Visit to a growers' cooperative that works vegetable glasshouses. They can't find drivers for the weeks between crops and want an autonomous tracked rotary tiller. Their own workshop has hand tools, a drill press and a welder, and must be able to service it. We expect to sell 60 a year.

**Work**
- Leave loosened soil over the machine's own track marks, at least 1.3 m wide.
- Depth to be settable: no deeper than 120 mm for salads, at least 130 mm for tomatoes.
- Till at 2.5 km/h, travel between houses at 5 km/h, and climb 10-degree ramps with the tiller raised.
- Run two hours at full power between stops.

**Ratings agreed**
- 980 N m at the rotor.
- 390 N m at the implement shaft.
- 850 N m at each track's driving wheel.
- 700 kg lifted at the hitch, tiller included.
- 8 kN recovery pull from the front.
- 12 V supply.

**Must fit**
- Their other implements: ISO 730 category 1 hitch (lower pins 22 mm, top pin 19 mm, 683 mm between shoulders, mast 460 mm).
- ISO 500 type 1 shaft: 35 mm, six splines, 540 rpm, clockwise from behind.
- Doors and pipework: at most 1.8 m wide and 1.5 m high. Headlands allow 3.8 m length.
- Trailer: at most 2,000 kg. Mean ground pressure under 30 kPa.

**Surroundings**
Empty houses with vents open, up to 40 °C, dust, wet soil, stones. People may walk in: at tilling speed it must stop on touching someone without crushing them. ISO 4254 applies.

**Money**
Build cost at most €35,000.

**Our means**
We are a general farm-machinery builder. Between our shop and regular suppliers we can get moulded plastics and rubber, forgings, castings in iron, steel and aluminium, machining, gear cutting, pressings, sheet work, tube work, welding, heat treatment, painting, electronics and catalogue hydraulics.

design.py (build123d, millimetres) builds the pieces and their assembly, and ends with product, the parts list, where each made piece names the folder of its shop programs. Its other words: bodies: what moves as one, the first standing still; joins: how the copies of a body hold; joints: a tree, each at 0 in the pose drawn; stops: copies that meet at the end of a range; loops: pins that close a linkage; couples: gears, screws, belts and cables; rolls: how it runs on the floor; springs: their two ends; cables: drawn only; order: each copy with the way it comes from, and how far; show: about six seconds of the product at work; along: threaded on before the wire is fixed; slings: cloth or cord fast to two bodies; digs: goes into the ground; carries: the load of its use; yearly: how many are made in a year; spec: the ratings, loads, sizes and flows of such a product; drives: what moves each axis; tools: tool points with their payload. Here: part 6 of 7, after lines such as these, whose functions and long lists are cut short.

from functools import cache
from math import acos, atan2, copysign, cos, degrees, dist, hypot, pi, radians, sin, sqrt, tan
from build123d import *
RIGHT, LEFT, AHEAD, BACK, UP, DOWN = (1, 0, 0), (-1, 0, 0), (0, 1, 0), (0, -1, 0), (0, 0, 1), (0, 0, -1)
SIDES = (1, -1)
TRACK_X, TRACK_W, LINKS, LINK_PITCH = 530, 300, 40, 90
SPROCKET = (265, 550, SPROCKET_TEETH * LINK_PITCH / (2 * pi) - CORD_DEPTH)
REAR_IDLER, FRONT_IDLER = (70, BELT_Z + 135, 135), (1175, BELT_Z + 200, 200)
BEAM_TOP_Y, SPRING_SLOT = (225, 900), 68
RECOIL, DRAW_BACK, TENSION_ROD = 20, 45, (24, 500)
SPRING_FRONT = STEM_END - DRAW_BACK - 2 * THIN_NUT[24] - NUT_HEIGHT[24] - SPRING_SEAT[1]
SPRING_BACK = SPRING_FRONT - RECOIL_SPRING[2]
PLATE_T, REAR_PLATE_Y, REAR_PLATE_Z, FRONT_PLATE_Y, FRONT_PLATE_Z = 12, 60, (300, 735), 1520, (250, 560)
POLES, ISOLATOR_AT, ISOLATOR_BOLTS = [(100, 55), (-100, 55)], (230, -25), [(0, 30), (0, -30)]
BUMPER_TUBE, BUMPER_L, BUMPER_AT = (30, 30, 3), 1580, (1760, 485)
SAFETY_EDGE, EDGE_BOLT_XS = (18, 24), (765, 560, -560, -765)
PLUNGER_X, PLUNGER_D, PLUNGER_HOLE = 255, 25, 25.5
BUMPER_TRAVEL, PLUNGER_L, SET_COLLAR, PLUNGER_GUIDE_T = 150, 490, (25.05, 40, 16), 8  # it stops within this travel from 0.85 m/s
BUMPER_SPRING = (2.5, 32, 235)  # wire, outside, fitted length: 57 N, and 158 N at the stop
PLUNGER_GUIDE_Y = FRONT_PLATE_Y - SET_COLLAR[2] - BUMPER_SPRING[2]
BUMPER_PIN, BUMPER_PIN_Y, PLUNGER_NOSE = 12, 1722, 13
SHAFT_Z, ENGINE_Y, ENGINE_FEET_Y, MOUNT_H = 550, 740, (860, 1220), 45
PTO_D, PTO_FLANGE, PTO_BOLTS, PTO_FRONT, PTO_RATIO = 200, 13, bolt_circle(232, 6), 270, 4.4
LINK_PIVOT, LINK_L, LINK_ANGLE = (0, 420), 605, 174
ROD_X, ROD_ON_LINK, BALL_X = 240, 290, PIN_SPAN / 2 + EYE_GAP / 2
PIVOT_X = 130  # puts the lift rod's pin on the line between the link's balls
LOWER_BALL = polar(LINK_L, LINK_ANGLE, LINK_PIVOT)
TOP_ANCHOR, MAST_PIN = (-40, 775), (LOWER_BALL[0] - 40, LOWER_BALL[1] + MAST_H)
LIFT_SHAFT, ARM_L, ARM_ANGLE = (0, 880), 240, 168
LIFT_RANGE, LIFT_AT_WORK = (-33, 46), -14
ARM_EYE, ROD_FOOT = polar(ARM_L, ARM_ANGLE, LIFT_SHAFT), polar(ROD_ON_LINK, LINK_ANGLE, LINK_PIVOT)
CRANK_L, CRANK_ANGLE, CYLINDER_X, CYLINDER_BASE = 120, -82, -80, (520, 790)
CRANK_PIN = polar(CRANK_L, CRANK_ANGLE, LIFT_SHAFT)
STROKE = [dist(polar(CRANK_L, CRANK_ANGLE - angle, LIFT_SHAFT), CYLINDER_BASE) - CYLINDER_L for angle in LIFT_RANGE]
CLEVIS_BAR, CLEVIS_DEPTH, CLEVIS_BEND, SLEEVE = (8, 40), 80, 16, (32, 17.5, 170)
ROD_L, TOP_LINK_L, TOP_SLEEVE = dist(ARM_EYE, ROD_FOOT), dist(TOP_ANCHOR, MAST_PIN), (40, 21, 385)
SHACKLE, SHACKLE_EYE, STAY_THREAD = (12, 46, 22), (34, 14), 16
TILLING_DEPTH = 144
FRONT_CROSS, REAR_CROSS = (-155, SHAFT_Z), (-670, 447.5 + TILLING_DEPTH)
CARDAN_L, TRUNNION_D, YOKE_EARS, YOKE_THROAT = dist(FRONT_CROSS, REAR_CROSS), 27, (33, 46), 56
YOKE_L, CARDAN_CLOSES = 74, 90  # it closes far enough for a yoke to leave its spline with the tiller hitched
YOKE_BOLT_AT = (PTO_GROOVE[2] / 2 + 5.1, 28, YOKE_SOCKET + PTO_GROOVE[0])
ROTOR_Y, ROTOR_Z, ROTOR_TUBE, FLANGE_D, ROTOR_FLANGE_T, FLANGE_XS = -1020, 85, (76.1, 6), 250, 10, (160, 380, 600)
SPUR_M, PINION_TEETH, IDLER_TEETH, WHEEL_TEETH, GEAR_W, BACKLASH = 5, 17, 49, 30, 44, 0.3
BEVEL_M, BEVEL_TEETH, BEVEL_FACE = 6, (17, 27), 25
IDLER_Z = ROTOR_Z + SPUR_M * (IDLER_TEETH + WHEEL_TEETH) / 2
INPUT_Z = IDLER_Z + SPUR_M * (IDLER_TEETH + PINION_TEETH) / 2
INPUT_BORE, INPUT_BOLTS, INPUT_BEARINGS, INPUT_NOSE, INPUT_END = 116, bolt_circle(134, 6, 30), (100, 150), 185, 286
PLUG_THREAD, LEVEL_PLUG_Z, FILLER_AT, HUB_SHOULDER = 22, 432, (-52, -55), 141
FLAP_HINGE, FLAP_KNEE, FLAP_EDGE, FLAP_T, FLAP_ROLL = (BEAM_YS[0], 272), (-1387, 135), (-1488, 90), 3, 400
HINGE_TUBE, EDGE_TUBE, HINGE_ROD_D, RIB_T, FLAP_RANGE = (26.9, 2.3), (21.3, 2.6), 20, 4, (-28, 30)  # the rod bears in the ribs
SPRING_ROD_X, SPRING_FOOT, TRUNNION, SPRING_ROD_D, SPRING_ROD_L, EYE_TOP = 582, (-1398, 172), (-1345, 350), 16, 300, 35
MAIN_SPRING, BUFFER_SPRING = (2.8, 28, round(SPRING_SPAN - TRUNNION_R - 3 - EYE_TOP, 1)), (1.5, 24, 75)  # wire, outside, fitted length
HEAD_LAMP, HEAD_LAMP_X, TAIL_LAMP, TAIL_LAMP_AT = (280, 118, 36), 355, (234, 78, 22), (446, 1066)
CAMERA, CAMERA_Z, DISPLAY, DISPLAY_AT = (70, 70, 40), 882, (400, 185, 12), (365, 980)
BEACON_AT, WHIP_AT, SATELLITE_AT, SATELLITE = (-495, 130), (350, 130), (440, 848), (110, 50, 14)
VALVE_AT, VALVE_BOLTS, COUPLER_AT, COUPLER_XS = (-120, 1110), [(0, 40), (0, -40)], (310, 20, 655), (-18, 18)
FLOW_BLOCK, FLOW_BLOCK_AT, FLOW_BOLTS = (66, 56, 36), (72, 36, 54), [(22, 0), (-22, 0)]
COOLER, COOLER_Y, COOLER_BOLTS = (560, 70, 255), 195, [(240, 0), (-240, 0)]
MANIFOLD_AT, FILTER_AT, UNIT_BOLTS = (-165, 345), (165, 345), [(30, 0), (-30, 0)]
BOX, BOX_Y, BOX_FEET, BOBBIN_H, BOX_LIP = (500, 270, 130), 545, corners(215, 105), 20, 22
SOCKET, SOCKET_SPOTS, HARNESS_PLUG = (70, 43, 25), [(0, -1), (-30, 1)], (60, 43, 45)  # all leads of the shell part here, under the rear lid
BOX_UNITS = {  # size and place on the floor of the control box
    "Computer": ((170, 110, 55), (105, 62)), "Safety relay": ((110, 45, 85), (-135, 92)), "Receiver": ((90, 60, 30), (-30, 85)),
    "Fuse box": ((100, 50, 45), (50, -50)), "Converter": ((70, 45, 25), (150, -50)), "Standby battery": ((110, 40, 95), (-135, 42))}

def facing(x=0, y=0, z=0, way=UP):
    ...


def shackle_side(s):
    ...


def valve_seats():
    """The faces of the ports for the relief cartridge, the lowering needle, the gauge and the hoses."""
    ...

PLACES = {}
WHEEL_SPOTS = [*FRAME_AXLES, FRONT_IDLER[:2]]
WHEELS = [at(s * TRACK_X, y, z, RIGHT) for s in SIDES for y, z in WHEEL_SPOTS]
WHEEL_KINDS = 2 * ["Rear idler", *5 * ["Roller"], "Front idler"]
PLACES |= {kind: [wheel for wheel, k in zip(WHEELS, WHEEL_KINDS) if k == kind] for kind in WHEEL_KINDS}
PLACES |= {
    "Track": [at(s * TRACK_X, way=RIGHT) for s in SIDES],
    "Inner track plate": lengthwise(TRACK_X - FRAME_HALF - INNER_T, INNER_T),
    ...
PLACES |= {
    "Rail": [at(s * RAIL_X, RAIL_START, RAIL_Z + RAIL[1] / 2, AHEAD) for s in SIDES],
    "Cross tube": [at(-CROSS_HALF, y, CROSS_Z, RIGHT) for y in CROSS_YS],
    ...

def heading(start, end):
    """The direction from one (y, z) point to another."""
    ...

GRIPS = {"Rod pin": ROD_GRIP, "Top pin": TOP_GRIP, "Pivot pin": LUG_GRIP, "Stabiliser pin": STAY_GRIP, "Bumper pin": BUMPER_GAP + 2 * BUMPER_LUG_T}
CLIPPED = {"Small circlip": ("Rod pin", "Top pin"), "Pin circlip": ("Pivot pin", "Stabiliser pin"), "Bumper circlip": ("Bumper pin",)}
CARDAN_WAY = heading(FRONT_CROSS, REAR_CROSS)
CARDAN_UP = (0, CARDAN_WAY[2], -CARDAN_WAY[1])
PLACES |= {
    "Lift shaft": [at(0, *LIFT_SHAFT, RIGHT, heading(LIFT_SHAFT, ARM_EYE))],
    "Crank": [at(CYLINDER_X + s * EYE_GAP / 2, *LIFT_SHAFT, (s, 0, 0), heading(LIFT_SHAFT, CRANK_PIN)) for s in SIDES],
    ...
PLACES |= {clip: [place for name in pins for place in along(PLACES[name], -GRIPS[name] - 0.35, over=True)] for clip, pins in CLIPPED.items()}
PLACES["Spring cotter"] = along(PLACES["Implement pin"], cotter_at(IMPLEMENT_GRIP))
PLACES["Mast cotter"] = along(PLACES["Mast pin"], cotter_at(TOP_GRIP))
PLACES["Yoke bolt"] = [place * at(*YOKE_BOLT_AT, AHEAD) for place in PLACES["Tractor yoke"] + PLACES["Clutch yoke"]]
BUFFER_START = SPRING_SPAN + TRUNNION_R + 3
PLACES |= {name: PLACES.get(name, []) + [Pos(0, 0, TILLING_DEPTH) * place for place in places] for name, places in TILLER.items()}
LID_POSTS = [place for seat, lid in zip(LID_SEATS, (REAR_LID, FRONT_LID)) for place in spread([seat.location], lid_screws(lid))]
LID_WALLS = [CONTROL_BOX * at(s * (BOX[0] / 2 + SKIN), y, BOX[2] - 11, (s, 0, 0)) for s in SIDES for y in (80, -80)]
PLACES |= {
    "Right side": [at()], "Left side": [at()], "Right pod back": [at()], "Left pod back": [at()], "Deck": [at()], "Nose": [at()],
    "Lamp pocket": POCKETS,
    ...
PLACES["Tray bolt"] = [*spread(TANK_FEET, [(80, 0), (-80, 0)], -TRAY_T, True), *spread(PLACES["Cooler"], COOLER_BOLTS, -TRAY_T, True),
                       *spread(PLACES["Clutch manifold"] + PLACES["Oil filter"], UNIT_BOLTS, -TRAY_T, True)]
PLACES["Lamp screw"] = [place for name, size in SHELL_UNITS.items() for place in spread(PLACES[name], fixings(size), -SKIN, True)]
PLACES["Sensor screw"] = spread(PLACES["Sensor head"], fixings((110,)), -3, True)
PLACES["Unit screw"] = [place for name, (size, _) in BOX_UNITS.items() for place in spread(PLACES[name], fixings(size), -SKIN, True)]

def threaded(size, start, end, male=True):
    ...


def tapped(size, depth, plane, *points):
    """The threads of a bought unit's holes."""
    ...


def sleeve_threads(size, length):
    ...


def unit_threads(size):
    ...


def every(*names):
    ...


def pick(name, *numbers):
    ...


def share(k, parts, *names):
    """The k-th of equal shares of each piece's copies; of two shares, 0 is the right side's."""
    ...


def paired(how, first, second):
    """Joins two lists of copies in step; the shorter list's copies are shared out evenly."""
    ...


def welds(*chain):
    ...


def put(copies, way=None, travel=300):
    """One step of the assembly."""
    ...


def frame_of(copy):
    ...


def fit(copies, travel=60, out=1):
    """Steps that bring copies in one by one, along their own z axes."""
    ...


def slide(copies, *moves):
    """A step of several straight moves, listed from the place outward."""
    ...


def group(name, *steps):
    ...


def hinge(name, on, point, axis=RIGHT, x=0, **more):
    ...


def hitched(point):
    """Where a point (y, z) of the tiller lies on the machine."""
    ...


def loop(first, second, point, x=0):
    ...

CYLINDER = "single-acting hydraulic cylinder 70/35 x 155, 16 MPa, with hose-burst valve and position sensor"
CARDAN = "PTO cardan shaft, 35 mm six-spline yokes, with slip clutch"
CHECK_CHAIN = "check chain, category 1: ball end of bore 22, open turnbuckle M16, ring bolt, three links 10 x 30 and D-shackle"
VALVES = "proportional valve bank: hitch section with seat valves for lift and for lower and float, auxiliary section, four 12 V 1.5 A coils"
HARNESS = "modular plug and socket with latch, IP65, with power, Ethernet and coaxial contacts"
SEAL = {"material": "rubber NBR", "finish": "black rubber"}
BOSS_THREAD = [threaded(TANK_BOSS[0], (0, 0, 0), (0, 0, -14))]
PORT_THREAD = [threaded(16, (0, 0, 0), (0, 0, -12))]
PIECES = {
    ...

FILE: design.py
    "Safety edge": {"bought": "pressure-sensitive safety edge on an aluminium rail, two channels, 50 N", "finish": "black rubber", "grams": 700,
                    "threads": tapped(6, 11, facing(way=DOWN), *((x, 0) for x in EDGE_BOLT_XS))},
    "Edge washer": {"bought": "ISO7089 M6"},
    "Edge bolt": {"bought": "ISO4017 M6x40"},
    "Lift shaft": {"folder": "lift_shaft", "material": "structural steel S355", "finish": "#4a2422 paint"},
    "Crank": {"folder": "crank", "material": "structural steel S355", "finish": "black paint"},
    "Lift bearing": {"folder": "lift_bearing", "material": "ductile iron", "finish": "black paint"},
    "Lift bush": {"bought": "self-lubricating bronze bush 60 x 68 x 40", "material": "phosphor bronze", "finish": "bronze", "grams": 280},
    "Lift bearing bolt": {"bought": "ISO4017 M10x22"},
    "Lift arm": {"folder": "lift_arm", "material": "alloy steel 42CrMo4", "finish": "black paint"},
    "End washer": {"folder": "end_washer", "material": "steel C45", "finish": "zinc steel"},
    "End bolt": {"bought": "ISO4017 M12x30"},
    "Cylinder barrel": {"bought": CYLINDER, "finish": "black paint", "grams": 7600},
    "Cylinder rod": {"bought": CYLINDER, "finish": "chrome", "grams": 3200},
    "Lower link": {"folder": "lower_link", "material": "cast steel", "finish": "#8f8c7c paint"},
    "Link ball seat": {"bought": "weld-in ball eye, category 1, bore 22", "material": "mild steel S235", "finish": "steel", "grams": 110},
    "Link ball": {"bought": "weld-in ball eye, category 1, bore 22", "finish": "steel", "grams": 150},
    "Clevis": {"folder": "clevis", "material": "mild steel S235", "finish": "zinc steel"},
    "Rod stud": {"bought": "ROD M20x130"},
    "Left-hand stud": {"bought": "threaded rod M20 left-hand x 130", "material": "mild steel S235", "finish": "zinc steel", "grams": 270, "threads": [threaded(20, (0, 0, 0), (0, 0, -130))]},
    "Sleeve": {"bought": "forged lift rod turnbuckle M20 x 170, with wings", "finish": "zinc steel", "grams": 710, "threads": sleeve_threads(20, SLEEVE[2])},
    "Sleeve nut": {"bought": "ISO4035 M20"},
    "Stabiliser end": {"bought": CHECK_CHAIN, "finish": "zinc steel", "grams": 330},
    "Stabiliser ball": {"bought": CHECK_CHAIN, "finish": "steel", "grams": 120},
    "Turnbuckle": {"bought": CHECK_CHAIN, "finish": "zinc steel", "grams": 380},
    "Ring bolt": {"bought": CHECK_CHAIN, "finish": "zinc steel", "grams": 220},
    "Chain": {"bought": CHECK_CHAIN, "finish": "zinc steel", "grams": 200},
    "Shackle": {"bought": CHECK_CHAIN, "finish": "zinc steel", "grams": 230, "threads": tapped(STAY_THREAD, SHACKLE_EYE[1], shackle_side(-1))},
    "Shackle pin": {"bought": "shackle screw pin M16 x 48, with collar and eye", "finish": "zinc steel", "grams": 115, "threads": [threaded(STAY_THREAD, (0, 0, -30), (0, 0, -48))]},
    "Top sleeve": {"bought": "top link tube M24 x 385, category 1, with tommy bar", "finish": "zinc steel", "grams": 2650, "threads": sleeve_threads(24, TOP_SLEEVE[2])},
    "Top link nut": {"bought": "ISO4035 M24"},
    "Top link end": {"bought": "pair of top link ends M24, right- and left-hand, category 1, bore 19", "finish": "zinc steel", "grams": 650, "threads": [threaded(24, (45, 0, 0), (170, 0, 0))]},
    "Top link ball": {"bought": "pair of top link ends M24, right- and left-hand, category 1, bore 19", "finish": "steel", "grams": 180},
    "Rod pin": {"bought": "linkage pin 19 x 52, category 1, with circlip groove", "material": "alloy steel 42CrMo4", "finish": "zinc steel", "grams": 155},
    "Top pin": {"bought": "linkage pin 19 x 70, category 1, with circlip groove", "material": "alloy steel 42CrMo4", "finish": "zinc steel", "grams": 195},
    "Pivot pin": {"bought": "linkage pin 22 x 60, category 1, with circlip groove", "material": "alloy steel 42CrMo4", "finish": "zinc steel", "grams": 230},
    "Stabiliser pin": {"bought": "linkage pin 22 x 49, category 1, with circlip groove", "material": "alloy steel 42CrMo4", "finish": "zinc steel", "grams": 200},
    "Small circlip": {"bought": "circlip DIN 471 19", "material": "spring steel", "finish": "blackened steel", "grams": 1.5},
    "Pin circlip": {"bought": "circlip DIN 471 22", "material": "spring steel", "finish": "blackened steel", "grams": 2},
    "Implement pin": {"bought": "lower hitch pin 22 x 66, ISO 730 category 1", "material": "alloy steel 42CrMo4", "finish": "zinc steel", "grams": 300},
    "Mast pin": {"bought": "upper hitch pin 19 x 70, ISO 730 category 1", "material": "alloy steel 42CrMo4", "finish": "zinc steel", "grams": 235},
    "Spring cotter": {"bought": "spring cotter (R-clip) DIN 11024 4 mm", "material": "spring steel", "finish": "zinc steel", "grams": 17, "flexible": True},
    "Mast cotter": {"bought": "spring cotter (R-clip) DIN 11024 4 mm, for a 19 mm pin", "material": "spring steel", "finish": "zinc steel", "grams": 17, "flexible": True},
    "Yoke bolt": {"bought": "ISO4017 M10x55"},
    "Tractor yoke": {"bought": CARDAN, "finish": "#3f74b0 paint", "grams": 1800, "threads": tapped(10, 56, facing(*YOKE_BOLT_AT, AHEAD))},
    "Cardan cross": {"bought": CARDAN, "finish": "steel", "grams": 700},
    "Cardan tube": {"bought": CARDAN, "finish": "#5b8aa6 paint", "grams": 3500},
    "Cardan bar": {"bought": CARDAN, "finish": "#3f74b0 paint", "grams": 3200},
    "Clutch yoke": {"bought": CARDAN, "finish": "#2c4a78 paint", "grams": 4500, "threads": tapped(10, 56, facing(*YOKE_BOLT_AT, AHEAD))},
    "Rear beam": {"folder": "rear_beam", "material": "mild steel S235", "finish": "#e8304a paint"},
    "Front beam": {"folder": "front_beam", "material": "mild steel S235", "finish": "#e8304a paint"},
    "Beam sleeve": {"folder": "beam_sleeve", "material": "structural steel S355", "finish": "#e8304a paint"},
    "End plate": {"folder": "end_plate", "material": "mild steel S235", "finish": "#e8304a paint"},
    "Mount plate": {"folder": "mount_plate", "material": "mild steel S235", "finish": "#e8304a paint"},
    "Hood": {"folder": "hood", "material": "mild steel S235", "finish": "#e8304a paint"},
    "Hood bolt": {"bought": "ISO4017 M8x12"},
    "Hood cheek": {"folder": "hood_cheek", "material": "mild steel S235", "finish": "#e8304a paint"},
    "Hitch lug": {"folder": "hitch_lug", "material": "structural steel S355", "finish": "#e8304a paint"},
    "Trunnion lug": {"folder": "trunnion_lug", "material": "mild steel S235", "finish": "#e8304a paint"},
    "Reflector": {"bought": "self-adhesive reflector 66 x 22", "material": "acrylic", "finish": "#f2e8d8 plastic", "grams": 7},
    "Side plate": {"folder": "side_plate", "material": "mild steel S235", "finish": "#e8304a paint"},
    "Skid": {"folder": "skid", "material": "structural steel S355", "finish": "#e8304a paint"},
    "Skid leg": {"folder": "skid_leg", "material": "structural steel S355", "finish": "#e8304a paint"},
    "Skid bolt": {"bought": "ISO4017 M12x35"},
    "Skid nut": {"bought": "ISO7040 M12"},
    "Share cheek": {"folder": "share_cheek", "material": "mild steel S235", "finish": "#e8304a paint"},
    "Share shank": {"folder": "share_shank", "material": "structural steel S355", "finish": "black paint"},
    "Share bolt": {"bought": "ISO4017 M16x65"},
    "Share nut": {"bought": "ISO7040 M16"},
    "Sweep": {"folder": "sweep", "material": "wear steel 450 HB", "finish": "black paint"},
    "Sweep bolt": {"bought": "ISO4017 M10x22"},
    "Side bolt": {"bought": "ISO4017 M16x40"},
    "Side nut": {"bought": "ISO7040 M16"},
    "Headstock leg": {"folder": "headstock_leg", "material": "mild steel S235", "finish": "#f0b040 paint"},
    "Mast plate": {"folder": "mast_plate", "material": "mild steel S235", "finish": "#f0b040 paint"},
    "Mast washer": {"bought": "ISO7089 M16"},
    "Leg bolt": {"bought": "ISO4017 M16x110"},
    "Leg nut": {"bought": "ISO7040 M16"},
    "Brace": {"folder": "brace", "material": "mild steel S235", "finish": "#e8304a paint"},
    "Brace spacer": {"folder": "brace_spacer", "material": "mild steel S235", "finish": "zinc steel"},
    "Cover ear": {"folder": "cover_ear", "material": "mild steel S235", "finish": "black paint"},
    "Brace bolt": {"bought": "ISO4017 M16x100"},
    "Brace nut": {"bought": "ISO7040 M16"},
    "Gearbox head": {"folder": "gearbox_head", "material": "cast iron", "finish": "black paint"},
    "Gearbox leg": {"folder": "gearbox_leg", "material": "cast iron", "finish": "black paint"},
    "Gearbox dowel": {"bought": "ISO2338 8x24"},
    "Gearbox bolt": {"bought": "ISO4017 M10x40"},
    "Gearbox cover": {"folder": "gearbox_cover", "material": "mild steel S235", "finish": "black paint"},
    "Cover bolt": {"bought": "ISO4017 M10x25"},
    "Level plug": {"bought": "screw plug DIN 910 M22 x 1.5", "finish": "zinc steel", "grams": 70, "threads": [threaded(PLUG_THREAD, (0, 0, 0), (0, 0, -12))]},
    "Breather plug": {"bought": "oil filler plug M22 x 1.5 with breather valve", "finish": "zinc steel", "grams": 60, "threads": [threaded(PLUG_THREAD, (0, 0, 0), (0, 0, -12))]},
    "Bearing cap": {"folder": "bearing_cap", "material": "cast iron", "finish": "black paint"},
    "Cap bolt": {"bought": "ISO4017 M8x25"},
    "Input carrier": {"folder": "input_carrier", "material": "cast iron", "finish": "black paint"},
    "Input screw": {"bought": "ISO4762 M8x22"},
    "Input shaft": {"folder": "input_shaft", "material": "alloy steel 42CrMo4", "finish": "steel"},
    "Input seal": {"bought": "lip seal 35 x 62 x 8", **SEAL, "grams": 25},
    "Bevel pinion": {"bought": "hardened straight bevel pinion, module 6, 17 teeth, splined bore", "finish": "steel", "grams": 1100},
    "Circlip": {"bought": "circlip DIN 471 35", "material": "spring steel", "finish": "blackened steel", "grams": 5},
    "Cross shaft": {"folder": "cross_shaft", "material": "alloy steel 42CrMo4", "finish": "steel"},
    "Bevel wheel": {"bought": "hardened straight bevel wheel, module 6, 27 teeth, splined bore", "finish": "steel", "grams": 2900},
    "Shim": {"folder": "shim", "material": "steel C45", "finish": "steel"},
    "Spur pinion": {"folder": "spur_pinion", "material": "case-hardening steel 16MnCr5", "finish": "steel"},
    "Cross spacer": {"folder": "cross_spacer", "material": "steel C45", "finish": "steel"},
    "Idler gear": {"folder": "idler_gear", "material": "case-hardening steel 16MnCr5", "finish": "steel"},
    "Idler pin": {"folder": "idler_pin", "material": "alloy steel 42CrMo4", "finish": "steel"},
    "Idler sleeve": {"folder": "idler_sleeve", "material": "steel C45", "finish": "steel"},
    "Idler bolt": {"bought": "ISO4017 M12x30"},
    "Keeper screw": {"bought": "ISO4017 M8x16"},
    "Pin seal": {"bought": "ORING 40x2.5"},
    "Idler spacer": {"folder": "idler_spacer", "material": "steel C45", "finish": "steel"},
    "Rotor gear": {"folder": "rotor_gear", "material": "case-hardening steel 16MnCr5", "finish": "steel"},
    "Rotor shaft": {"folder": "rotor_shaft", "material": "alloy steel 42CrMo4", "finish": "steel"},
    "Rotor spacer": {"folder": "rotor_spacer", "material": "steel C45", "finish": "steel"},
    "Rotor carrier": {"folder": "rotor_carrier", "material": "ductile iron", "finish": "black paint"},
    "Carrier screw": {"bought": "ISO4762 M10x25"},
    "Rotor bearing inner": {"bought": "ball bearing 6310 C3, 50 x 110 x 27", "finish": "steel", "grams": 400},
    "Rotor bearing outer": {"bought": "ball bearing 6310 C3, 50 x 110 x 27", "finish": "steel", "grams": 680},
    "Rotor seal": {"bought": "cassette seal 70 x 110 x 12 with dirt lips and its own running sleeve", **SEAL, "grams": 260},
    "Hub seal": {"bought": "ORING 45x2.5"},
    "Drive hub": {"folder": "drive_hub", "material": "steel C45", "finish": "blackened steel"},
    "Wrap guard": {"folder": "wrap_guard", "material": "steel C45", "finish": "blackened steel"},
    "Rotor tube": {"folder": "rotor_tube", "material": "structural steel S355", "finish": "black paint"},
    "Right drive flange": {"folder": "right_drive_flange", "material": "structural steel S355", "finish": "black paint"},
    "Left drive flange": {"folder": "left_drive_flange", "material": "structural steel S355", "finish": "black paint"},
    "Blade flange": {"folder": "blade_flange", "material": "structural steel S355", "finish": "black paint"},

    "Rotor stub": {"folder": "rotor_stub", "material": "structural steel S355", "finish": "steel"},
    "Drive bolt": {"bought": "ISO4017 M12x25"},
    "Right blade": {"bought": "forged and hardened tiller L-blade 70 x 6, right-hand, for two M12 bolts", "material": "spring steel", "finish": "black paint", "grams": 730},
    "Left blade": {"bought": "forged and hardened tiller L-blade 70 x 6, left-hand, for two M12 bolts", "material": "spring steel", "finish": "black paint", "grams": 730},
    "Blade bolt": {"bought": "tiller blade bolt M12 x 35, class 10.9, with 13 of plain shank", "finish": "blackened steel", "grams": 46, "threads": [threaded(12, (0, 0, -13), (0, 0, -35))]},
    "Blade nut": {"bought": "ISO7040 M12"},
    "End housing": {"folder": "end_housing", "material": "ductile iron", "finish": "#e8304a paint"},
    "Housing bolt": {"bought": "ISO4017 M10x22"},
    "End bearing inner": {"bought": "self-aligning ball bearing 1308 C3, 40 x 90 x 23, greased", "finish": "steel", "grams": 280},
    "End bearing outer": {"bought": "self-aligning ball bearing 1308 C3, 40 x 90 x 23, greased", "finish": "steel", "grams": 400},
    "End seal": {"bought": "cassette seal 55 x 72 x 8 with dirt lips and its own running sleeve", **SEAL, "grams": 55},
    "Bearing cone": {"bought": "taper roller bearing 32007, 35 x 62 x 18", "finish": "steel", "grams": 90},
    "Bearing cup": {"bought": "taper roller bearing 32007, 35 x 62 x 18", "finish": "steel", "grams": 130},
    "Flap": {"folder": "flap", "material": "mild steel S235", "finish": "#e8304a paint"},
    "Hinge tube": {"folder": "hinge_tube", "material": "mild steel S235", "finish": "#e8304a paint"},
    "Edge tube": {"folder": "edge_tube", "material": "mild steel S235", "finish": "#e8304a paint"},
    "Flap rib": {"folder": "flap_rib", "material": "mild steel S235", "finish": "#e8304a paint"},
    "Flap lug": {"folder": "flap_lug", "material": "mild steel S235", "finish": "#e8304a paint"},
    "Hinge rod": {"folder": "hinge_rod", "material": "steel C45", "finish": "zinc steel"},
    "Hinge washer": {"folder": "hinge_washer", "material": "steel C45", "finish": "zinc steel"},
    "Hinge bolt": {"bought": "ISO4017 M12x25"},
    "Trunnion": {"folder": "trunnion", "material": "steel C45", "finish": "zinc steel"},
    "Rod eye": {"folder": "rod_eye", "material": "mild steel S235", "finish": "zinc steel", "threads": tapped(SPRING_ROD_D, 18, facing(z=EYE_TOP))},
    "Spring rod": {"bought": "ROD M16x300"},
    "Eye sleeve": {"folder": "eye_sleeve", "material": "steel C45", "finish": "zinc steel"},
    "Eye bolt": {"bought": "ISO4017 M12x60"},
    "Eye nut": {"bought": "ISO7040 M12"},
    "Main spring": {"folder": "main_spring", "material": "spring steel", "finish": "zinc steel"},
    "Buffer spring": {"folder": "buffer_spring", "material": "spring steel", "finish": "zinc steel"},
    "Spring washer": {"bought": "ISO7089 M16"},
    "Spring nut": {"bought": "ISO7040 M16"},
    "Right side": {"folder": "right_side", "material": "steel DC01", "finish": "#d01820 paint"},
    "Left side": {"folder": "left_side", "material": "steel DC01", "finish": "#d01820 paint"},
    "Right pod back": {"folder": "right_pod_back", "material": "steel DC01", "finish": "#d01820 paint"},
    "Left pod back": {"folder": "left_pod_back", "material": "steel DC01", "finish": "#d01820 paint"},
    "Deck": {"folder": "deck", "material": "steel DC01", "finish": "#d01820 paint"},
    "Nose": {"folder": "nose", "material": "steel DC01", "finish": "#d01820 paint"},
    "Lamp pocket": {"folder": "lamp_pocket", "material": "steel DC01", "finish": "#d01820 paint"},
    "Ledge": {"folder": "ledge", "material": "steel DC01", "finish": "#d01820 paint"},
    "Pedestal": {"folder": "pedestal", "material": "steel DC01", "finish": "grey paint"},
    "Body screw": {"bought": "ISO7380 M8x12"},
    "Rear lid": {"folder": "rear_lid", "material": "steel DC01", "finish": "#d01820 paint"},
    "Front lid": {"folder": "front_lid", "material": "steel DC01", "finish": "#d01820 paint"},
    "Lid spacer": {"folder": "lid_spacer", "material": "mild steel S235", "finish": "#d01820 paint"},
    "Clinch nut": {"bought": "CLINCH M6"},
    "Lid screw": {"bought": "ISO7380 M6x25"},
    "Grille": {"folder": "grille", "material": "steel DC01", "finish": "zinc steel"},
    "Grille screw": {"bought": "ISO7380 M6x10"},
    "Cable clip": {"bought": "cable clip 15 with M6 insert", "material": "PA6", "finish": "black plastic", "grams": 6, "threads": tapped(6, 10, facing(way=DOWN))},
    "Clip screw": {"bought": "ISO7380 M6x10"},
    "Head lamp": {"bought": "head lamp with indicator 12 V 24 W", "finish": "#d8d8d0 plastic", "grams": 700, "threads": unit_threads(HEAD_LAMP)},
    "Tail lamp": {"bought": "combination tail lamp 12 V 6 W", "finish": "#e0582c plastic", "grams": 300, "threads": unit_threads(TAIL_LAMP)},
    "Camera": {"bought": "Ethernet camera 12 V 3 W", "finish": "dark grey plastic", "grams": 200, "threads": unit_threads(CAMERA)},
    "Display": {"bought": "LED status display 12 V 10 W", "finish": "#35c46a plastic", "grams": 900, "threads": unit_threads(DISPLAY)},
    "Beacon": {"bought": "LED beacon 12 V 5 W", "finish": "#e0203c plastic", "grams": 250, "threads": unit_threads((70,))},
    "Whip antenna": {"bought": "whip antenna for the remote control and radio stop", "finish": "dark grey plastic", "grams": 150, "threads": unit_threads((70,))},
    "Satellite antenna": {"bought": "RTK satellite antenna", "finish": "#e8e0d0 plastic", "grams": 150, "threads": unit_threads(SATELLITE)},
    "Sensor head": {"bought": "safety lidar head 12 V 12 W, with Ethernet and two stop outputs", "finish": "#d5d8e2 plastic", "grams": 900, "threads": unit_threads((110,))},
    "Lamp screw": {"bought": "ISO7380 M5x10"},
    "Sensor screw": {"bought": "ISO4017 M5x10"},
    "Stop button": {"bought": "mushroom stop button 22 mm, two NC contacts", "finish": "red plastic", "grams": 70, "threads": [threaded(22, (0, 0, 0), (0, 0, -45))]},
    "Sonar": {"bought": "ultrasonic range sensor M22, 12 V 1 W", "finish": "#d8b8b8 plastic", "grams": 30, "threads": [threaded(22, (0, 0, 0), (0, 0, -30))]},
    "Panel nut": {"bought": "lock nut M22 x 1.5", "finish": "zinc steel", "grams": 12, "threads": tapped(22, 6, facing(z=6))},
    "Valve bank": {"bought": VALVES, "finish": "#22201e paint", "grams": 11000, "threads": [
            *tapped(8, 14, facing(way=DOWN), *VALVE_BOLTS), *tapped(6, 14, facing(*FLOW_BLOCK_AT, RIGHT), *FLOW_BOLTS), *(hole for seat in valve_seats() for hole in tapped(16, 14, seat))]},
    "Valve bolt": {"bought": "ISO4017 M8x12"},
    "Relief cartridge": {"bought": "screw-in relief valve M16, set to 16 MPa", "finish": "zinc steel", "grams": 180, "threads": PORT_THREAD},
    "Lowering needle": {"bought": "screw-in needle valve M16, to lower the hitch by hand", "finish": "zinc steel", "grams": 110, "threads": PORT_THREAD},
    "Pressure gauge": {"bought": "glycerine-filled pressure gauge 50, 25 MPa, M16", "finish": "brass", "grams": 170, "threads": PORT_THREAD},
    "Flow regulator": {"bought": "flanged inlet flow regulator 20 l/min", "finish": "aluminium", "grams": 400},
    "Regulator bolt": {"bought": "ISO4017 M6x45"},
    "Hose end": {"bought": "swivel hose elbow M16 with crimped ferrule", "finish": "zinc steel", "grams": 130, "threads": PORT_THREAD},
    "Hose clip": {"bought": "crimped marker sleeve for a 14 mm hose", "finish": "aluminium", "grams": 20},
    "Coupler bracket": {"folder": "coupler_bracket", "material": "mild steel S235", "finish": "black paint"},
    "Coupler": {"bought": "bulkhead quick coupler ISO 7241 A, size 12.5, M22 x 1.5", "finish": "zinc steel", "grams": 250, "threads": [threaded(22, (0, 0, 0), (0, 0, -28))]},
    "Tank floor": {"folder": "tank_floor", "material": "steel DC01", "finish": "black paint"},
    "Tank top": {"folder": "tank_top", "material": "steel DC01", "finish": "black paint"},
    "Tank foot": {"folder": "tank_foot", "material": "mild steel S235", "finish": "black paint"},
    "Filler neck": {"folder": "filler_neck", "material": "mild steel S235", "finish": "black paint"},
    "Filler cap": {"bought": "vented expanding filler cap 44", "material": "rubber NBR", "finish": "black rubber", "grams": 90},
    "Neck collar": {"bought": "grommet 58 x 2", "material": "rubber NBR", "finish": "black rubber", "grams": 9},
    "Tank boss": {"folder": "tank_boss", "material": "mild steel S235", "finish": "black paint"},
    "Oil cock": {"bought": "suction cock M27 x 2 with strainer and hose tail", "finish": "zinc steel", "grams": 280, "threads": BOSS_THREAD},
    "Fuel cock": {"bought": "angled fuel cock M27 x 2 with strainer and hose tail", "finish": "zinc steel", "grams": 220, "threads": BOSS_THREAD},
    "Oil elbow": {"bought": "swivel elbow M27 x 2 with tail for a 14 mm hose", "finish": "zinc steel", "grams": 190, "threads": BOSS_THREAD},
    "Fuel elbow": {"bought": "swivel elbow M27 x 2 with tail for an 8 mm hose", "finish": "zinc steel", "grams": 180, "threads": BOSS_THREAD},
    "Drain plug": {"bought": "screw plug M27 x 2 with seal", "finish": "zinc steel", "grams": 120, "threads": BOSS_THREAD},
    "Level sender": {"bought": "level sender M27 x 2, 200 long, 10 to 180 ohms", "finish": "aluminium", "grams": 150, "threads": BOSS_THREAD},
    "Cooler": {"bought": "oil cooler 8 kW with two fans 12 V 60 W", "finish": "black paint", "grams": 14000, "threads": tapped(8, 14, facing(way=DOWN), *COOLER_BOLTS)},
    "Clutch manifold": {"bought": "solenoid valves 12 V 1.5 A for the PTO clutch and the track brakes", "finish": "aluminium", "grams": 2000, "threads": tapped(8, 14, facing(way=DOWN), *UNIT_BOLTS)},
    "Oil filter": {"bought": "hydraulic filter 10 micron", "finish": "white paint", "grams": 1800, "threads": tapped(8, 14, facing(way=DOWN), *UNIT_BOLTS)},
    "Tray bolt": {"bought": "ISO4017 M8x12"},
    "Battery": {"bought": "lead-acid starter battery 12 V 70 Ah", "finish": "black plastic", "grams": 18000},
    "Battery switch": {"bought": "battery isolator switch 12 V 250 A with fused terminals of 60 and 50 A", "finish": "red plastic", "grams": 300, "threads": tapped(6, 12, facing(way=DOWN), *ISOLATOR_BOLTS)},
    "Battery switch bolt": {"bought": "ISO4017 M6x16"},
    "Bobbin": {"bought": "rubber isolator 30 x 20, M6", "finish": "black rubber", "grams": 35, "threads": [*tapped(6, 8, facing(z=BOBBIN_H)), *tapped(6, 8, facing(way=DOWN))]},
    "Isolator screw": {"bought": "ISO7380 M6x10"},
    "Control box": {"folder": "control_box", "material": "steel DC01", "finish": "light grey paint"},
    "Box screw": {"bought": "ISO7380 M6x8"},
    "Box lid": {"folder": "box_lid", "material": "steel DC01", "finish": "light grey paint"},
    "Lid seal": {"bought": "self-adhesive EPDM foam strip 10 x 4", "material": "foam", "finish": "black rubber", "grams": 8},
    "Box lid screw": {"bought": "ISO7380 M6x10"},
    "Gland": {"bought": "cable gland M22 x 1.5 with multi-hole seal", "finish": "black plastic", "grams": 15, "threads": [threaded(22, (0, 0, 0), (0, 0, -12))]},
    "Harness socket": {"bought": HARNESS, "finish": "aluminium", "grams": 150, "threads": unit_threads(SOCKET)},
    "Harness plug": {"bought": HARNESS, "finish": "aluminium", "grams": 190},
    "Socket screw": {"bought": "ISO7380 M5x10"},
    "Standoff": {"bought": "STANDOFF M3x10"},
    "Driver board": {"folder": "driver_board", "material": "FR4", "finish": "green plastic"},
    "Board screw": {"bought": "ISO7380 M3x6"},
    "Tray grommet": {"bought": "grommet 50 x 3", "material": "rubber EPDM", "finish": "black rubber", "grams": 8},
    "Deck grommet": {"bought": "grommet 20 x 2", "material": "rubber EPDM", "finish": "black rubber", "grams": 2},
    "Bay grommet": {"bought": "grommet 50 x 2", "material": "rubber EPDM", "finish": "black rubber", "grams": 8},
    "Computer": {"bought": "fanless industrial computer 12 V 30 W", "finish": "dark grey paint", "grams": 1300, "threads": unit_threads(BOX_UNITS["Computer"][0])},
    "Safety relay": {"bought": "two-channel safety relay 12 V 20 A", "finish": "yellow plastic", "grams": 300, "threads": unit_threads(BOX_UNITS["Safety relay"][0])},
    "Receiver": {"bought": "RTK and radio receiver with inertial unit 12 V 4 W", "finish": "aluminium", "grams": 250, "threads": unit_threads(BOX_UNITS["Receiver"][0])},
    "Fuse box": {"bought": "fuse and relay box, 8 ways, 60 A", "finish": "black plastic", "grams": 250, "threads": unit_threads(BOX_UNITS["Fuse box"][0])},
    "Converter": {"bought": "isolated converter and charger 12 V 8 A", "finish": "aluminium", "grams": 200, "threads": unit_threads(BOX_UNITS["Converter"][0])},
    "Standby battery": {"bought": "lead-acid standby battery 12 V 2.3 Ah in its holder, with 10 A fuse", "finish": "black plastic", "grams": 1000, "threads": unit_threads(BOX_UNITS["Standby battery"][0])},
    "Unit screw": {"bought": "ISO7380 M5x10"},
}

HANDS = list(enumerate(zip(("right", "left"), SIDES)))
WHEEL_NAMES = [f"{hand} {wheel}" for hand in ("right", "left") for wheel in ("rear idler", "roller 1", "roller 2", "roller 3", "roller 4", "carrier", "front idler")]
WHEEL_COPIES = [f"{kind}-{WHEEL_KINDS[:k + 1].count(kind)}" for k, kind in enumerate(WHEEL_KINDS)]
CLIP_OF = {pin: clip for name, pins in CLIPPED.items() for pin, clip in zip(every(*pins), every(name))}
SHELL_NUTS, BOX_NUTS = every("Clinch nut")[:-len(LID_WALLS)], every("Clinch nut")[-len(LID_WALLS):]
TANK_BOSSES = [every("Tank boss")[k::2] for k in (0, 1)]


def pinned(*pins):
    return [*pins, *(CLIP_OF[pin] for pin in pins)]


def in_wheel(k, *names):
    return share(k, len(WHEELS), *names)


def cones(*numbers):
    return [*pick("Bearing cone", *numbers), *pick("Bearing cup", *numbers)]


TILLER_FRAME = ("Rear beam", "Front beam", "End plate", "Beam sleeve", "Mount plate", "Hood", "Hood cheek", "Hitch lug", "Trunnion lug", "Share cheek", "Hood bolt", "Reflector")
GROUND_TOOLS = ("Skid", "Skid leg", "Skid bolt", "Skid nut", "Share shank", "Share bolt", "Share nut", "Sweep", "Sweep bolt")
FLAP_PIECES = ("Flap", "Hinge tube", "Edge tube", "Flap rib", "Flap lug")
CHAIN_PIECES = ("Stabiliser end", "Stabiliser ball", "Turnbuckle", "Ring bolt", "Chain", "Shackle")
DRIVE_FLANGES = ("Right drive flange", "Left drive flange")
BODIES = {
    "chassis": every("Rail"),
    **{name: [WHEEL_COPIES[k], *in_wheel(k, "Wheel bearing outer", "Wheel seal")] for k, name in enumerate(WHEEL_NAMES)},
    "bumper": [*every("Bumper bar", "Bumper lug", "Bumper upright", "Bumper cap", "Buffer base", "Bumper buffer", "Safety edge", "Edge washer", "Edge bolt"),
               *share(1, 2, "Bumper bolt", "Bumper washer")],
    "engine shaft": [*every("Flywheel", "Pump shaft", "Coupling", "PTO input"), *pick("Set screw", 1, 2)],
    "PTO": [*every("PTO stub", "Tractor yoke"), "Yoke bolt-1"],
    "front cross": pick("Cardan cross", 1),
    "cardan tube": every("Cardan tube"),
    "cardan bar": every("Cardan bar"),
    "rear cross": pick("Cardan cross", 2),
    "lift shaft": [*every("Lift shaft", "Crank", "Lift arm"), *pick("End washer", 1, 2), *pick("End bolt", 1, 2), *pinned("Pivot pin-4")],
    "cylinder": every("Cylinder barrel"),
    "ram": every("Cylinder rod"),
    "top link": every("Top sleeve", "Top link nut", "Top link end", "Top link ball"),
    "tiller": [*every(*TILLER_FRAME, *GROUND_TOOLS, "Side plate", "Side bolt", "Side nut", "Headstock leg", "Mast plate", "Mast washer", "Leg bolt", "Leg nut", "Brace", "Brace spacer", "Cover ear",
                      "Brace bolt", "Brace nut", "Gearbox head", "Gearbox leg", "Gearbox dowel", "Gearbox bolt", "Gearbox cover", "Cover bolt", "Level plug", "Breather plug",
                      "Bearing cap", "Cap bolt", "Input carrier", "Input screw", "Input seal", "Idler pin", "Idler sleeve", "Idler bolt", "Keeper screw", "Pin seal", "Idler spacer",
                      "Rotor carrier", "Carrier screw", "Rotor bearing outer", "Rotor seal", "End housing", "Housing bolt", "End bearing outer", "End seal",
                      "Implement pin", "Spring cotter", "Mast pin", "Mast cotter", "Hinge rod", "Hinge washer", "Hinge bolt"),
               *pick("Bearing cup", 1, 2, 3, 4), *pick("Bearing cone", 5, 6)],
    "input shaft": [*every("Input shaft", "Bevel pinion", "Clutch yoke"), "Yoke bolt-2", "Shim-1", *pick("Circlip", 1, 2), *pick("Bearing cone", 1, 2)],
    "cross shaft": [*every("Cross shaft", "Bevel wheel", "Spur pinion", "Cross spacer"), "Shim-2", *pick("Bearing cone", 3, 4)],
    "idler gear": [*every("Idler gear"), *pick("Bearing cup", 5, 6)],
    "rotor": [*every("Rotor shaft", "Rotor gear", "Rotor spacer", "Rotor bearing inner", "Hub seal", "Drive hub", "Wrap guard", "Rotor tube", *DRIVE_FLANGES, "Blade flange", "Rotor stub",
                     "Drive bolt", "Right blade", "Left blade", "Blade bolt", "Blade nut", "End bearing inner"), *pick("End washer", 3, 4), *pick("End bolt", 3, 4)],
    "flap": every(*FLAP_PIECES, "Eye sleeve", "Eye bolt", "Eye nut"),
}
# The links, the top link and the check chains end in balls; with both chains drawn taut they swing in one plane, as hinges
JOINTS = [
    hinge("lift shaft", "chassis", LIFT_SHAFT, LEFT, range=list(LIFT_RANGE)),
    hinge("cylinder", "chassis", CYLINDER_BASE, x=CYLINDER_X),
    {"name": "ram", "type": "slide", "on": "cylinder", "moves": "ram", "at": [CYLINDER_X, *CRANK_PIN], "axis": list(heading(CYLINDER_BASE, CRANK_PIN)), "range": STROKE},
    hinge("top link", "chassis", TOP_ANCHOR, LEFT),
    hinge("engine shaft", "chassis", (ENGINE_Y, SHAFT_Z), AHEAD),
    hinge("PTO", "chassis", (0, SHAFT_Z), AHEAD),
    hinge("front cross", "PTO", FRONT_CROSS),
    hinge("cardan tube", "front cross", FRONT_CROSS, CARDAN_UP),
    {"name": "cardan bar", "type": "slide", "on": "cardan tube", "moves": "cardan bar", "at": [0, *REAR_CROSS], "axis": list(CARDAN_WAY), "range": [-CARDAN_CLOSES, 40]},
    hinge("rear cross", "cardan bar", REAR_CROSS, CARDAN_UP),
]
LOOPS = [loop("ram", "lift shaft", CRANK_PIN, CYLINDER_X), loop("top link", "tiller", MAST_PIN), loop("left lower link", "tiller", LOWER_BALL, -BALL_X),
         *(loop("rear cross", "input shaft", REAR_CROSS, s * sum(YOKE_EARS) / 2) for s in SIDES),
         {"between": ["bumper", "left plunger"], "type": "slot", "at": [-PLUNGER_X, BUMPER_PIN_Y, BUMPER_AT[1]], "axis": list(UP), "along": list(LEFT)}]
COUPLES = [
    {"follows": "engine shaft", "drive": "PTO", "ratio": -PTO_RATIO, "between": ["PTO input-1", "PTO stub-1"], "unit": True},  # with its clutch shut; it opens above 18 degrees of lift
    {"follows": "cross shaft", "drive": "input shaft", "ratio": -BEVEL_TEETH[0] / BEVEL_TEETH[1], "between": ["Bevel wheel-1", "Bevel pinion-1"]},
    {"follows": "idler gear", "drive": "cross shaft", "ratio": -PINION_TEETH / IDLER_TEETH, "between": ["Idler gear-1", "Spur pinion-1"]},
    {"follows": "rotor", "drive": "idler gear", "ratio": -IDLER_TEETH / WHEEL_TEETH, "between": ["Rotor gear-1", "Idler gear-1"]},
]
SPRINGS, STOPS = [], [{"joint": "flap", "at": end, "between": ["Flap rib-1", "Rear beam-1"]} for end in FLAP_RANGE]
for k, (hand, s) in HANDS:
    last = (k + 1) * len(WHEEL_SPOTS) - 1
    BODIES |= {
        f"{hand} sprocket": share(k, 2, "Track motor hub", "Sprocket", "Sprocket bolt"),
        f"{hand} plunger": [*share(k, 2, "Plunger", "Set collar", "Bumper spring"), *share(k + 1, 3, "Set screw"), *pinned(f"Bumper pin-{k + 1}")],
        f"{hand} tensioner": [*share(k, 2, "Idler fork", "Fork stem", "Stem cap", "Tension rod", "Tension nut", "Tension lock nut", "Stem lock nut", "Recoil spring"), f"Spring seat-{2 * k + 2}",
                              *in_wheel(last, "Wheel axle", "Wheel bearing inner", "Wheel collar", "Axle bolt")],
        f"{hand} lower link": share(k, 2, "Lower link", "Link ball seat", "Link ball", *CHAIN_PIECES, "Shackle pin"),
        f"{hand} lift rod": [*share(k, 2, "Clevis", "Rod stud", "Left-hand stud", "Sleeve", "Sleeve nut"), *pinned(f"Rod pin-{k + 1}", f"Rod pin-{k + 3}")],
        f"{hand} trunnion": [f"Trunnion-{k + 1}", *share(k, 2, "Spring washer")[:2]],
        f"{hand} spring rod": [*share(k, 2, "Rod eye", "Spring rod", "Spring nut", "Main spring", "Buffer spring"), share(k, 2, "Spring washer")[2]],
    }
    JOINTS += [
        hinge(f"{hand} sprocket", "chassis", SPROCKET[:2], LEFT, s * TRACK_X),
        {"name": f"{hand} tensioner", "type": "slide", "on": "chassis", "moves": f"{hand} tensioner", "at": [s * TRACK_X, BEAM_TOP_Y[1], FRONT_IDLER[1]], "axis": list(AHEAD), "range": [-RECOIL, 0]},
        *(hinge(name, f"{hand} tensioner" if "front" in name else "chassis", spot, LEFT, s * TRACK_X) for name, spot in zip(WHEEL_NAMES[last - 6:], WHEEL_SPOTS)),
        hinge(f"{hand} lower link", "chassis", LINK_PIVOT, LEFT, s * PIVOT_X),
        hinge(f"{hand} lift rod", "lift shaft", ARM_EYE, x=s * ROD_X),
        {"name": f"{hand} plunger", "type": "slide", "on": "chassis", "moves": f"{hand} plunger", "at": [s * PLUNGER_X, FRONT_PLATE_Y, BUMPER_AT[1]], "axis": list(AHEAD), "range": [-BUMPER_TRAVEL, 0]},
    ]
    LOOPS += [loop(f"{hand} lift rod", f"{hand} lower link", ROD_FOOT, s * ROD_X), loop(f"{hand} spring rod", "flap", hitched(SPRING_FOOT), s * SPRING_ROD_X)]
    COUPLES += [{"follows": WHEEL_NAMES[n], "drive": f"{hand} sprocket", "between": [WHEEL_COPIES[n], f"Sprocket-{k + 1}"], "belt": f"Track-{k + 1}"} for n in range(last - 6, last + 1)]
    STOPS += [{"joint": f"{hand} tensioner", "at": 0, "between": pick("Tension nut", 2 * k + 1) + pick("Spring bracket", k + 1)},
              {"joint": f"{hand} tensioner", "at": -RECOIL, "between": pick("Spring seat", 2 * k + 2) + pick("Stop tube", k + 1)},
              *({"joint": f"{hand} plunger", "at": end, "between": [collar, "Front plate-1"]} for end, collar in zip((0, -BUMPER_TRAVEL), share(k, 2, "Set collar")))]
    on_rod = lambda z: list((PLACES["Rod eye"][k] * Pos(0, 0, z)).position)
    SPRINGS += [
        {"copy": f"Recoil spring-{k + 1}", "from": ["chassis", [s * TRACK_X, SPRING_BACK, FRONT_IDLER[1]]], "to": [f"{hand} tensioner", [s * TRACK_X, SPRING_FRONT, FRONT_IDLER[1]]]},
        {"copy": f"Bumper spring-{k + 1}", "from": ["chassis", [s * PLUNGER_X, PLUNGER_GUIDE_Y, BUMPER_AT[1]]],
         "to": [f"{hand} plunger", [s * PLUNGER_X, PLUNGER_GUIDE_Y + BUMPER_SPRING[2], BUMPER_AT[1]]]},
        {"copy": f"Main spring-{k + 1}", "from": [f"{hand} spring rod", on_rod(EYE_TOP)], "to": [f"{hand} trunnion", on_rod(EYE_TOP + MAIN_SPRING[2])]},
        {"copy": f"Buffer spring-{k + 1}", "from": [f"{hand} spring rod", on_rod(BUFFER_START + BUFFER_SPRING[2])], "to": [f"{hand} trunnion", on_rod(BUFFER_START)]},
    ]
JOINTS += [
    hinge("bumper", "right plunger", (BUMPER_PIN_Y, BUMPER_AT[1]), UP, PLUNGER_X),
    hinge("tiller", "right lower link", LOWER_BALL, x=BALL_X),
    hinge("input shaft", "tiller", hitched((ROTOR_Y + INPUT_BEARINGS[1], INPUT_Z)), AHEAD),
    *(hinge(name, "tiller", hitched((ROTOR_Y, z))) for name, z in (("cross shaft", INPUT_Z), ("idler gear", IDLER_Z), ("rotor", ROTOR_Z))),
    hinge("flap", "tiller", hitched(FLAP_HINGE), LEFT, range=list(FLAP_RANGE), holds_by="load"),  # the soil lifts it against its springs
    *(hinge(f"{hand} trunnion", "tiller", hitched(TRUNNION), x=s * SPRING_ROD_X) for _, (hand, s) in HANDS),
    *({"name": f"{hand} spring rod", "type": "slide", "on": f"{hand} trunnion", "moves": f"{hand} spring rod", "at": [s * SPRING_ROD_X, *hitched(TRUNNION)],
       "axis": list(heading(SPRING_FOOT, TRUNNION)), "range": [-47, 59]} for _, (hand, s) in HANDS),
]

# All welds are MIG; the seams of the body and the pockets are ground flush, and those of the tanks are tested tight.
# Screws and studs without a lock nut are set with thread locker.
# The gearbox's flat joints and through-tapped holes are sealed with flange sealant; locker and sealant aren't listed as joins
JOINS = [
    *welds("Rear plate", "Rail", "Front plate", "Tow loop"), *welds("Rail", every("Pad")[:-1]), *welds("Rail", "Plunger guide"), *welds("Rear plate", "Tower", "Anchor box", pick("Link lug", 1, 2)),
    *welds("Rail", pick("Cross tube", 1)), *welds("Rail", pick("Cross tube", 2)), *welds("Tower", pick("Cross tube", 1)), *welds(pick("Cross tube", 1, 2, 1, 2), "Cross flange"),
    *welds("Rear plate", every("Link lug")[2:] + every("Top lug", "Coupler bracket")), *welds("Bumper bar", "Bumper lug"),
    *welds("Bumper upright", "Bumper bar", "Bumper cap"), *welds(pick("Cross tube", 1), every("Pad")[-1:]),
    *welds("Post foot", "Post", "Longeron"), *(join for k in (1, 2, 3) for join in welds("Longeron", pick("Cross bar", k))), *welds("Cross bar", "Bar cap"),
    *welds(pick("Cross bar", 1, 2), "Tray", "Bay panel", "Cowl"), *welds(pick("Post", 3, 6), "Bulkhead", pick("Cross bar", 3)), *welds(pick("Longeron", 1), "Battery tray", "Battery stop"),
    *welds("Inner track plate", "Track beam top", "Outer track plate"), *welds("Tensioner guide", "Track beam top", "Spring bracket", "Inner track plate"),
    *welds("Spring bracket", "Outer track plate"),
    *welds("Idler fork", "Fork stem", "Stem cap"), *welds(pick("Spring seat", 1, 3), "Stop tube"),
    *paired("press", WHEEL_COPIES, "Wheel bearing outer"), *paired("press", WHEEL_COPIES, "Wheel seal"), *paired("press", "Wheel axle", "Wheel bearing inner"),
    *welds("Lift shaft", "Crank"), *paired("press", "Lift bearing", "Lift bush"), *welds("Link ball seat", "Lower link"),
    *welds("Left-hand stud", pick("Clevis", 1, 3)), *welds("Rod stud", pick("Clevis", 2, 4)), *([pin, clip, "snap"] for pin, clip in CLIP_OF.items()),
    *paired("clamp", every("Implement pin", "Mast pin"), every("Spring cotter", "Mast cotter")),
    *welds("Rear beam", "End plate", "Front beam", "Mount plate", "Rear beam", "Hood", "Front beam", "Hitch lug"), *welds("Hood", "Hood cheek", "Mount plate"),
    *welds("Front beam", "Beam sleeve"), *welds("Rear beam", "Trunnion lug"), *welds("Skid", "Skid leg"), *welds("Headstock leg", "Mast plate"), *welds("Gearbox cover", "Cover ear"),
    *welds("Front beam", "Share cheek", "Mount plate"), *paired("glue", "End plate", "Reflector"),
    *paired("press", "Gearbox leg", "Gearbox dowel"), *paired("press", "Input carrier", pick("Bearing cup", 1, 2) + every("Input seal")),
    *paired("press", "Input shaft", pick("Bearing cone", 1, 2)), *paired("press", "Bearing cap", pick("Bearing cup", 3, 4)), *paired("press", "Cross shaft", pick("Bearing cone", 3, 4)),
    *paired("press", "Idler gear", pick("Bearing cup", 5, 6)), *paired("press", "Rotor carrier", "Rotor bearing outer"), *paired("press", "Rotor carrier", "Rotor seal"),
    *paired("press", "Rotor shaft", "Rotor bearing inner"), *paired("press", "Drive hub", "Wrap guard"), *paired("press", "End housing", "End seal"), *paired("press", "End housing", "End bearing outer"),
    *paired("press", "Rotor stub", "End bearing inner"), *welds(every(*DRIVE_FLANGES), "Rotor tube", "Blade flange"), *welds("Rotor tube", "Rotor stub"),
    *paired("snap", "Input shaft", "Circlip"),
    *welds("Hinge tube", "Flap", "Edge tube"), *welds("Flap rib", "Flap", "Flap lug"), *welds("Hinge tube", "Flap rib"),
    *(join for side in ("Right", "Left") for join in welds("Nose", f"{side} side", "Deck", f"{side} pod back", f"{side} side")), *welds("Pedestal", "Deck", "Nose", "Lamp pocket"),
    *welds(every("Right side", "Left side"), "Ledge"), *welds(every("Rear lid", "Front lid"), "Lid spacer"),
    *paired("press", "Deck", SHELL_NUTS[:len(LID_POSTS)]), *paired("press", "Nose", SHELL_NUTS[len(LID_POSTS):]), *paired("press", "Control box", BOX_NUTS + every("Standoff")),
    *welds("Tank foot", "Tank floor", "Tank top", "Filler neck"), *paired("press", "Filler neck", "Filler cap"),
    *welds("Tank floor", [copy for bosses in TANK_BOSSES for copy in bosses[:3]]), *welds("Tank top", [bosses[3] for bosses in TANK_BOSSES]),
    *paired("glue", "Box lid", "Lid seal"),
]


def wheel_steps(k):
    bearings = in_wheel(k, "Wheel bearing inner", "Wheel bearing outer")
    return group(WHEEL_NAMES[k], put([WHEEL_COPIES[k]]), put(in_wheel(k, "Wheel axle"), RIGHT, 160), put(bearings[0::2], RIGHT, 40), put(bearings[1::2], LEFT, 40),
                 *fit(in_wheel(k, "Wheel collar"), 25), *fit(in_wheel(k, "Wheel seal"), 20))


def track_steps(k, hand, s):
    part, out = lambda *names: share(k, 2, *names), (s, 0, 0)
    ways = [BACK, DOWN, DOWN, DOWN, DOWN, UP, AHEAD]
    seats, nuts, lock_nuts = part("Spring seat"), part("Tension nut"), part("Tension lock nut")
    return group(
        f"{hand} track unit", put(part("Track beam top")), put(part("Tensioner guide"), UP), put(part("Spring bracket"), UP),
        put(part("Inner track plate"), (-s, 0, 0)), put(part("Outer track plate"), out),
        group(f"{hand} spring", put(seats[:1]), put(part("Stop tube"), AHEAD), put(part("Recoil spring"), AHEAD), put(seats[1:], AHEAD)), put([f"@{hand} spring"], UP, 500),
        group(f"{hand} fork", put(part("Idler fork")), put(part("Fork stem"), BACK), put(part("Stem cap"), BACK), put(part("Tension rod"), BACK, 70),
              *(put(nut, BACK, 460) for nut in (part("Stem lock nut"), lock_nuts[1:], nuts[1:]))),
        put([f"@{hand} fork"], AHEAD, 700), *fit(nuts[:1], 55), *fit(lock_nuts[:1], 40),
        *(step for n, way in enumerate(ways, 7 * k) for step in (wheel_steps(n), put([f"@{WHEEL_NAMES[n]}"], way, 400))), *fit(part("Axle bolt")),
        put(part("Track motor", "Track motor hub"), out, 400), *fit(part("Motor bolt"), 120), slide(part("Sprocket"), (64 * s, 0, 0), (0, 0, 300)), *fit(part("Sprocket bolt")),
        put(part("Track")) | {"in_place": "wound"})  # the endless belt is levered on with the front idler drawn back


def pin_steps(*pins):
    """Steps that push pins home and secure them."""
    return [step for pin in pins for step in (*fit([pin], GRIPS[pin.rpartition("-")[0]] + 10), *fit([CLIP_OF[pin]], 12))]


def arm_steps(k, hand, s):
    part, out = lambda *names: share(k, 2, *names), (s, 0, 0)
    return [group(f"{hand} lift bearing", put(part("Lift bearing")), put(part("Lift bush"), out)), put([f"@{hand} lift bearing"], out, 110), *fit(part("Lift bearing bolt")),
            put(part("Lift arm"), out, 55), *fit(pick("End washer", k + 1), 20), *fit(pick("End bolt", k + 1))]


def lower_link_steps(k, hand, s):
    """The link of one side with its check chain."""
    part, out = lambda *names: share(k, 2, *names), (s, 0, 0)
    return [group(f"{hand} link", put(part("Lower link")), *(put(list(eye), out) for eye in zip(part("Link ball seat"), part("Link ball"))),
                  put(part(*CHAIN_PIECES), out, 120), *fit(part("Shackle pin"))),
            put([f"@{hand} link"], BACK), *pin_steps(f"Pivot pin-{k + 1}", f"Stabiliser pin-{k + 1}")]


def lift_rod_steps(k, hand):
    part, rod_way = lambda *names: share(k, 2, *names), Vector(heading(ROD_FOOT, ARM_EYE))
    return [
        group(f"{hand} upper clevis", put(part("Clevis")[:1]), put(part("Left-hand stud"), -rod_way, 20)),
        group(f"{hand} lower clevis", put(part("Clevis")[1:]), put(part("Rod stud"), rod_way, 20), put(pick("Sleeve nut", k + 1), rod_way, 80)),
        group(f"{hand} rod", put(pick("Sleeve", k + 1)), put([f"@{hand} upper clevis"], rod_way, 80), put([f"@{hand} lower clevis"], -rod_way, 80)),
        put([f"@{hand} rod"], (0, -0.2, 1), 200) | {"turn": {"at": [0, *ROD_FOOT], "axis": list(RIGHT), "angle": 12}}, *pin_steps(f"Rod pin-{k + 1}", f"Rod pin-{k + 3}")]


def rotor_steps(k, hand, s):
    """A half rotor is lifted in with its blades between the side bolts, then turned on its hub until the holes meet."""
    part, out, blades = lambda *names: share(k, 2, *names), (s, 0, 0), every("Right blade", "Left blade")
    blade_steps = []
    for blade in part("Right blade", "Left blade"):
        pair = 2 * blades.index(blade) + 1, 2 * blades.index(blade) + 2
        blade_steps += [*fit([blade], 20, 1 if "Right" in blade else -1), *fit(pick("Blade bolt", *pair), 38), *fit(pick("Blade nut", *pair), 25)]
    return [
        group(f"{hand} rotor", put(part("Rotor tube")), put(every(DRIVE_FLANGES[k]), (-s, 0, 0)), put(part("Blade flange"), out, 400), put(part("Rotor stub"), out), *blade_steps),
        *fit(part("Side bolt"), 50), slide([f"@{hand} rotor"], (24 * s, 0, 0), (0, 0, -500)) | {"turn": {"at": [0, ROTOR_Y, ROTOR_Z + TILLING_DEPTH], "axis": list(RIGHT), "angle": -20}},
        *(slide([bolt], (50 * s, 0, 0), (0, copysign(64, frame_of(bolt).origin.Y - ROTOR_Y) + ROTOR_Y - frame_of(bolt).origin.Y, 0), (0, 0, -400)) for bolt in part("Drive bolt")),
        group(f"{hand} housing", put(part("End housing")), put(part("End seal"), (-s, 0, 0), 20), put(part("End bearing inner", "End bearing outer"), out, 40)),
        put([f"@{hand} housing"], out, 60),
        put(part("Side plate"), out, 60), *fit(part("Side nut")), *fit(part("Housing bolt")),
        group(f"{hand} skid", put(part("Skid")), put(part("Skid leg"), UP)), put([f"@{hand} skid"], DOWN), *fit(part("Skid bolt")), *fit(part("Skid nut"), 20)]


def spring_rod_steps(k):
    part, up = lambda name: share(k, 2, name), heading(SPRING_FOOT, TRUNNION)
    washers = part("Spring washer")
    return [put(part("Trunnion"), RIGHT, 60), group(f"eye {k + 1}", put(part("Rod eye")), put(part("Eye sleeve"), RIGHT, 40)), put([f"@eye {k + 1}"], (0, -up[2], up[1]), 60),
            *fit(part("Eye bolt"), 70), *fit(part("Eye nut"), 30),
            put(part("Main spring"), (0, -up[2], up[1]), 60), put(washers[:1], (0, -up[2], up[1]), 60), put(part("Spring rod"), up, 320),
            put(washers[1:2], up, 140), put(part("Buffer spring"), up, 140), put(washers[2:], up, 60), put(part("Spring nut"), up, 60)]

GEARBOX_STEPS = [
    put("Gearbox leg", UP, 500), put("Gearbox dowel", UP), put("Rotor gear", UP, 400), put("Rotor shaft", RIGHT),
    *fit("Rotor spacer", 140), *fit("Rotor carrier", 120), *fit("Carrier screw"),
    *(put(share(k, 2, "Rotor bearing inner", "Rotor bearing outer"), (s, 0, 0), 110) for k, (_, s) in HANDS), *fit("Rotor seal", 80), *fit("Hub seal", 70),
    group("idler", put("Idler gear"), put(cones(5), RIGHT), put("Idler spacer", LEFT), put(cones(6), LEFT)), put(["@idler"], UP),
    group("sealed pin", put("Idler pin"), put(["Pin seal-2"], RIGHT, 100)), put(["@sealed pin"], LEFT, 260), *fit("Keeper screw", 20),
    group("sealed sleeve", put("Idler sleeve"), put(["Pin seal-1"], RIGHT, 30)), put(["@sealed sleeve"], RIGHT, 260), *fit("Idler bolt", 40),
    group("upper gears", put("Gearbox head"), put("Bevel wheel", DOWN), put("Spur pinion", DOWN), put("Cross shaft", LEFT),
          put("Cross spacer", LEFT, 90), put(["Shim-2"], RIGHT, 40), put(["Bearing cone-3"], RIGHT), put(["Bearing cone-4"], LEFT),
          *(step for k, (hand, s) in HANDS for step in (
              group(f"{hand} cap", put(pick("Bearing cap", k + 1)), put(pick("Bearing cup", k + 3), (-s, 0, 0), 30)), put([f"@{hand} cap"], (s, 0, 0), 60))), *fit("Cap bolt"),
          group("input", put("Input carrier"), put(cones(1), BACK), put(cones(2), AHEAD), put("Input shaft", BACK), put(["Circlip-2"], AHEAD, 140), put("Input seal", AHEAD, 140),
                put(["Shim-1"], BACK, 50), put("Bevel pinion", BACK), put(["Circlip-1"], BACK)),
          put(["@input"], AHEAD), *fit("Input screw"), group("cover", put("Gearbox cover"), put("Cover ear", UP)), put(["@cover"], UP), *fit("Cover bolt"), *fit(every("Level plug", "Breather plug"))),
]
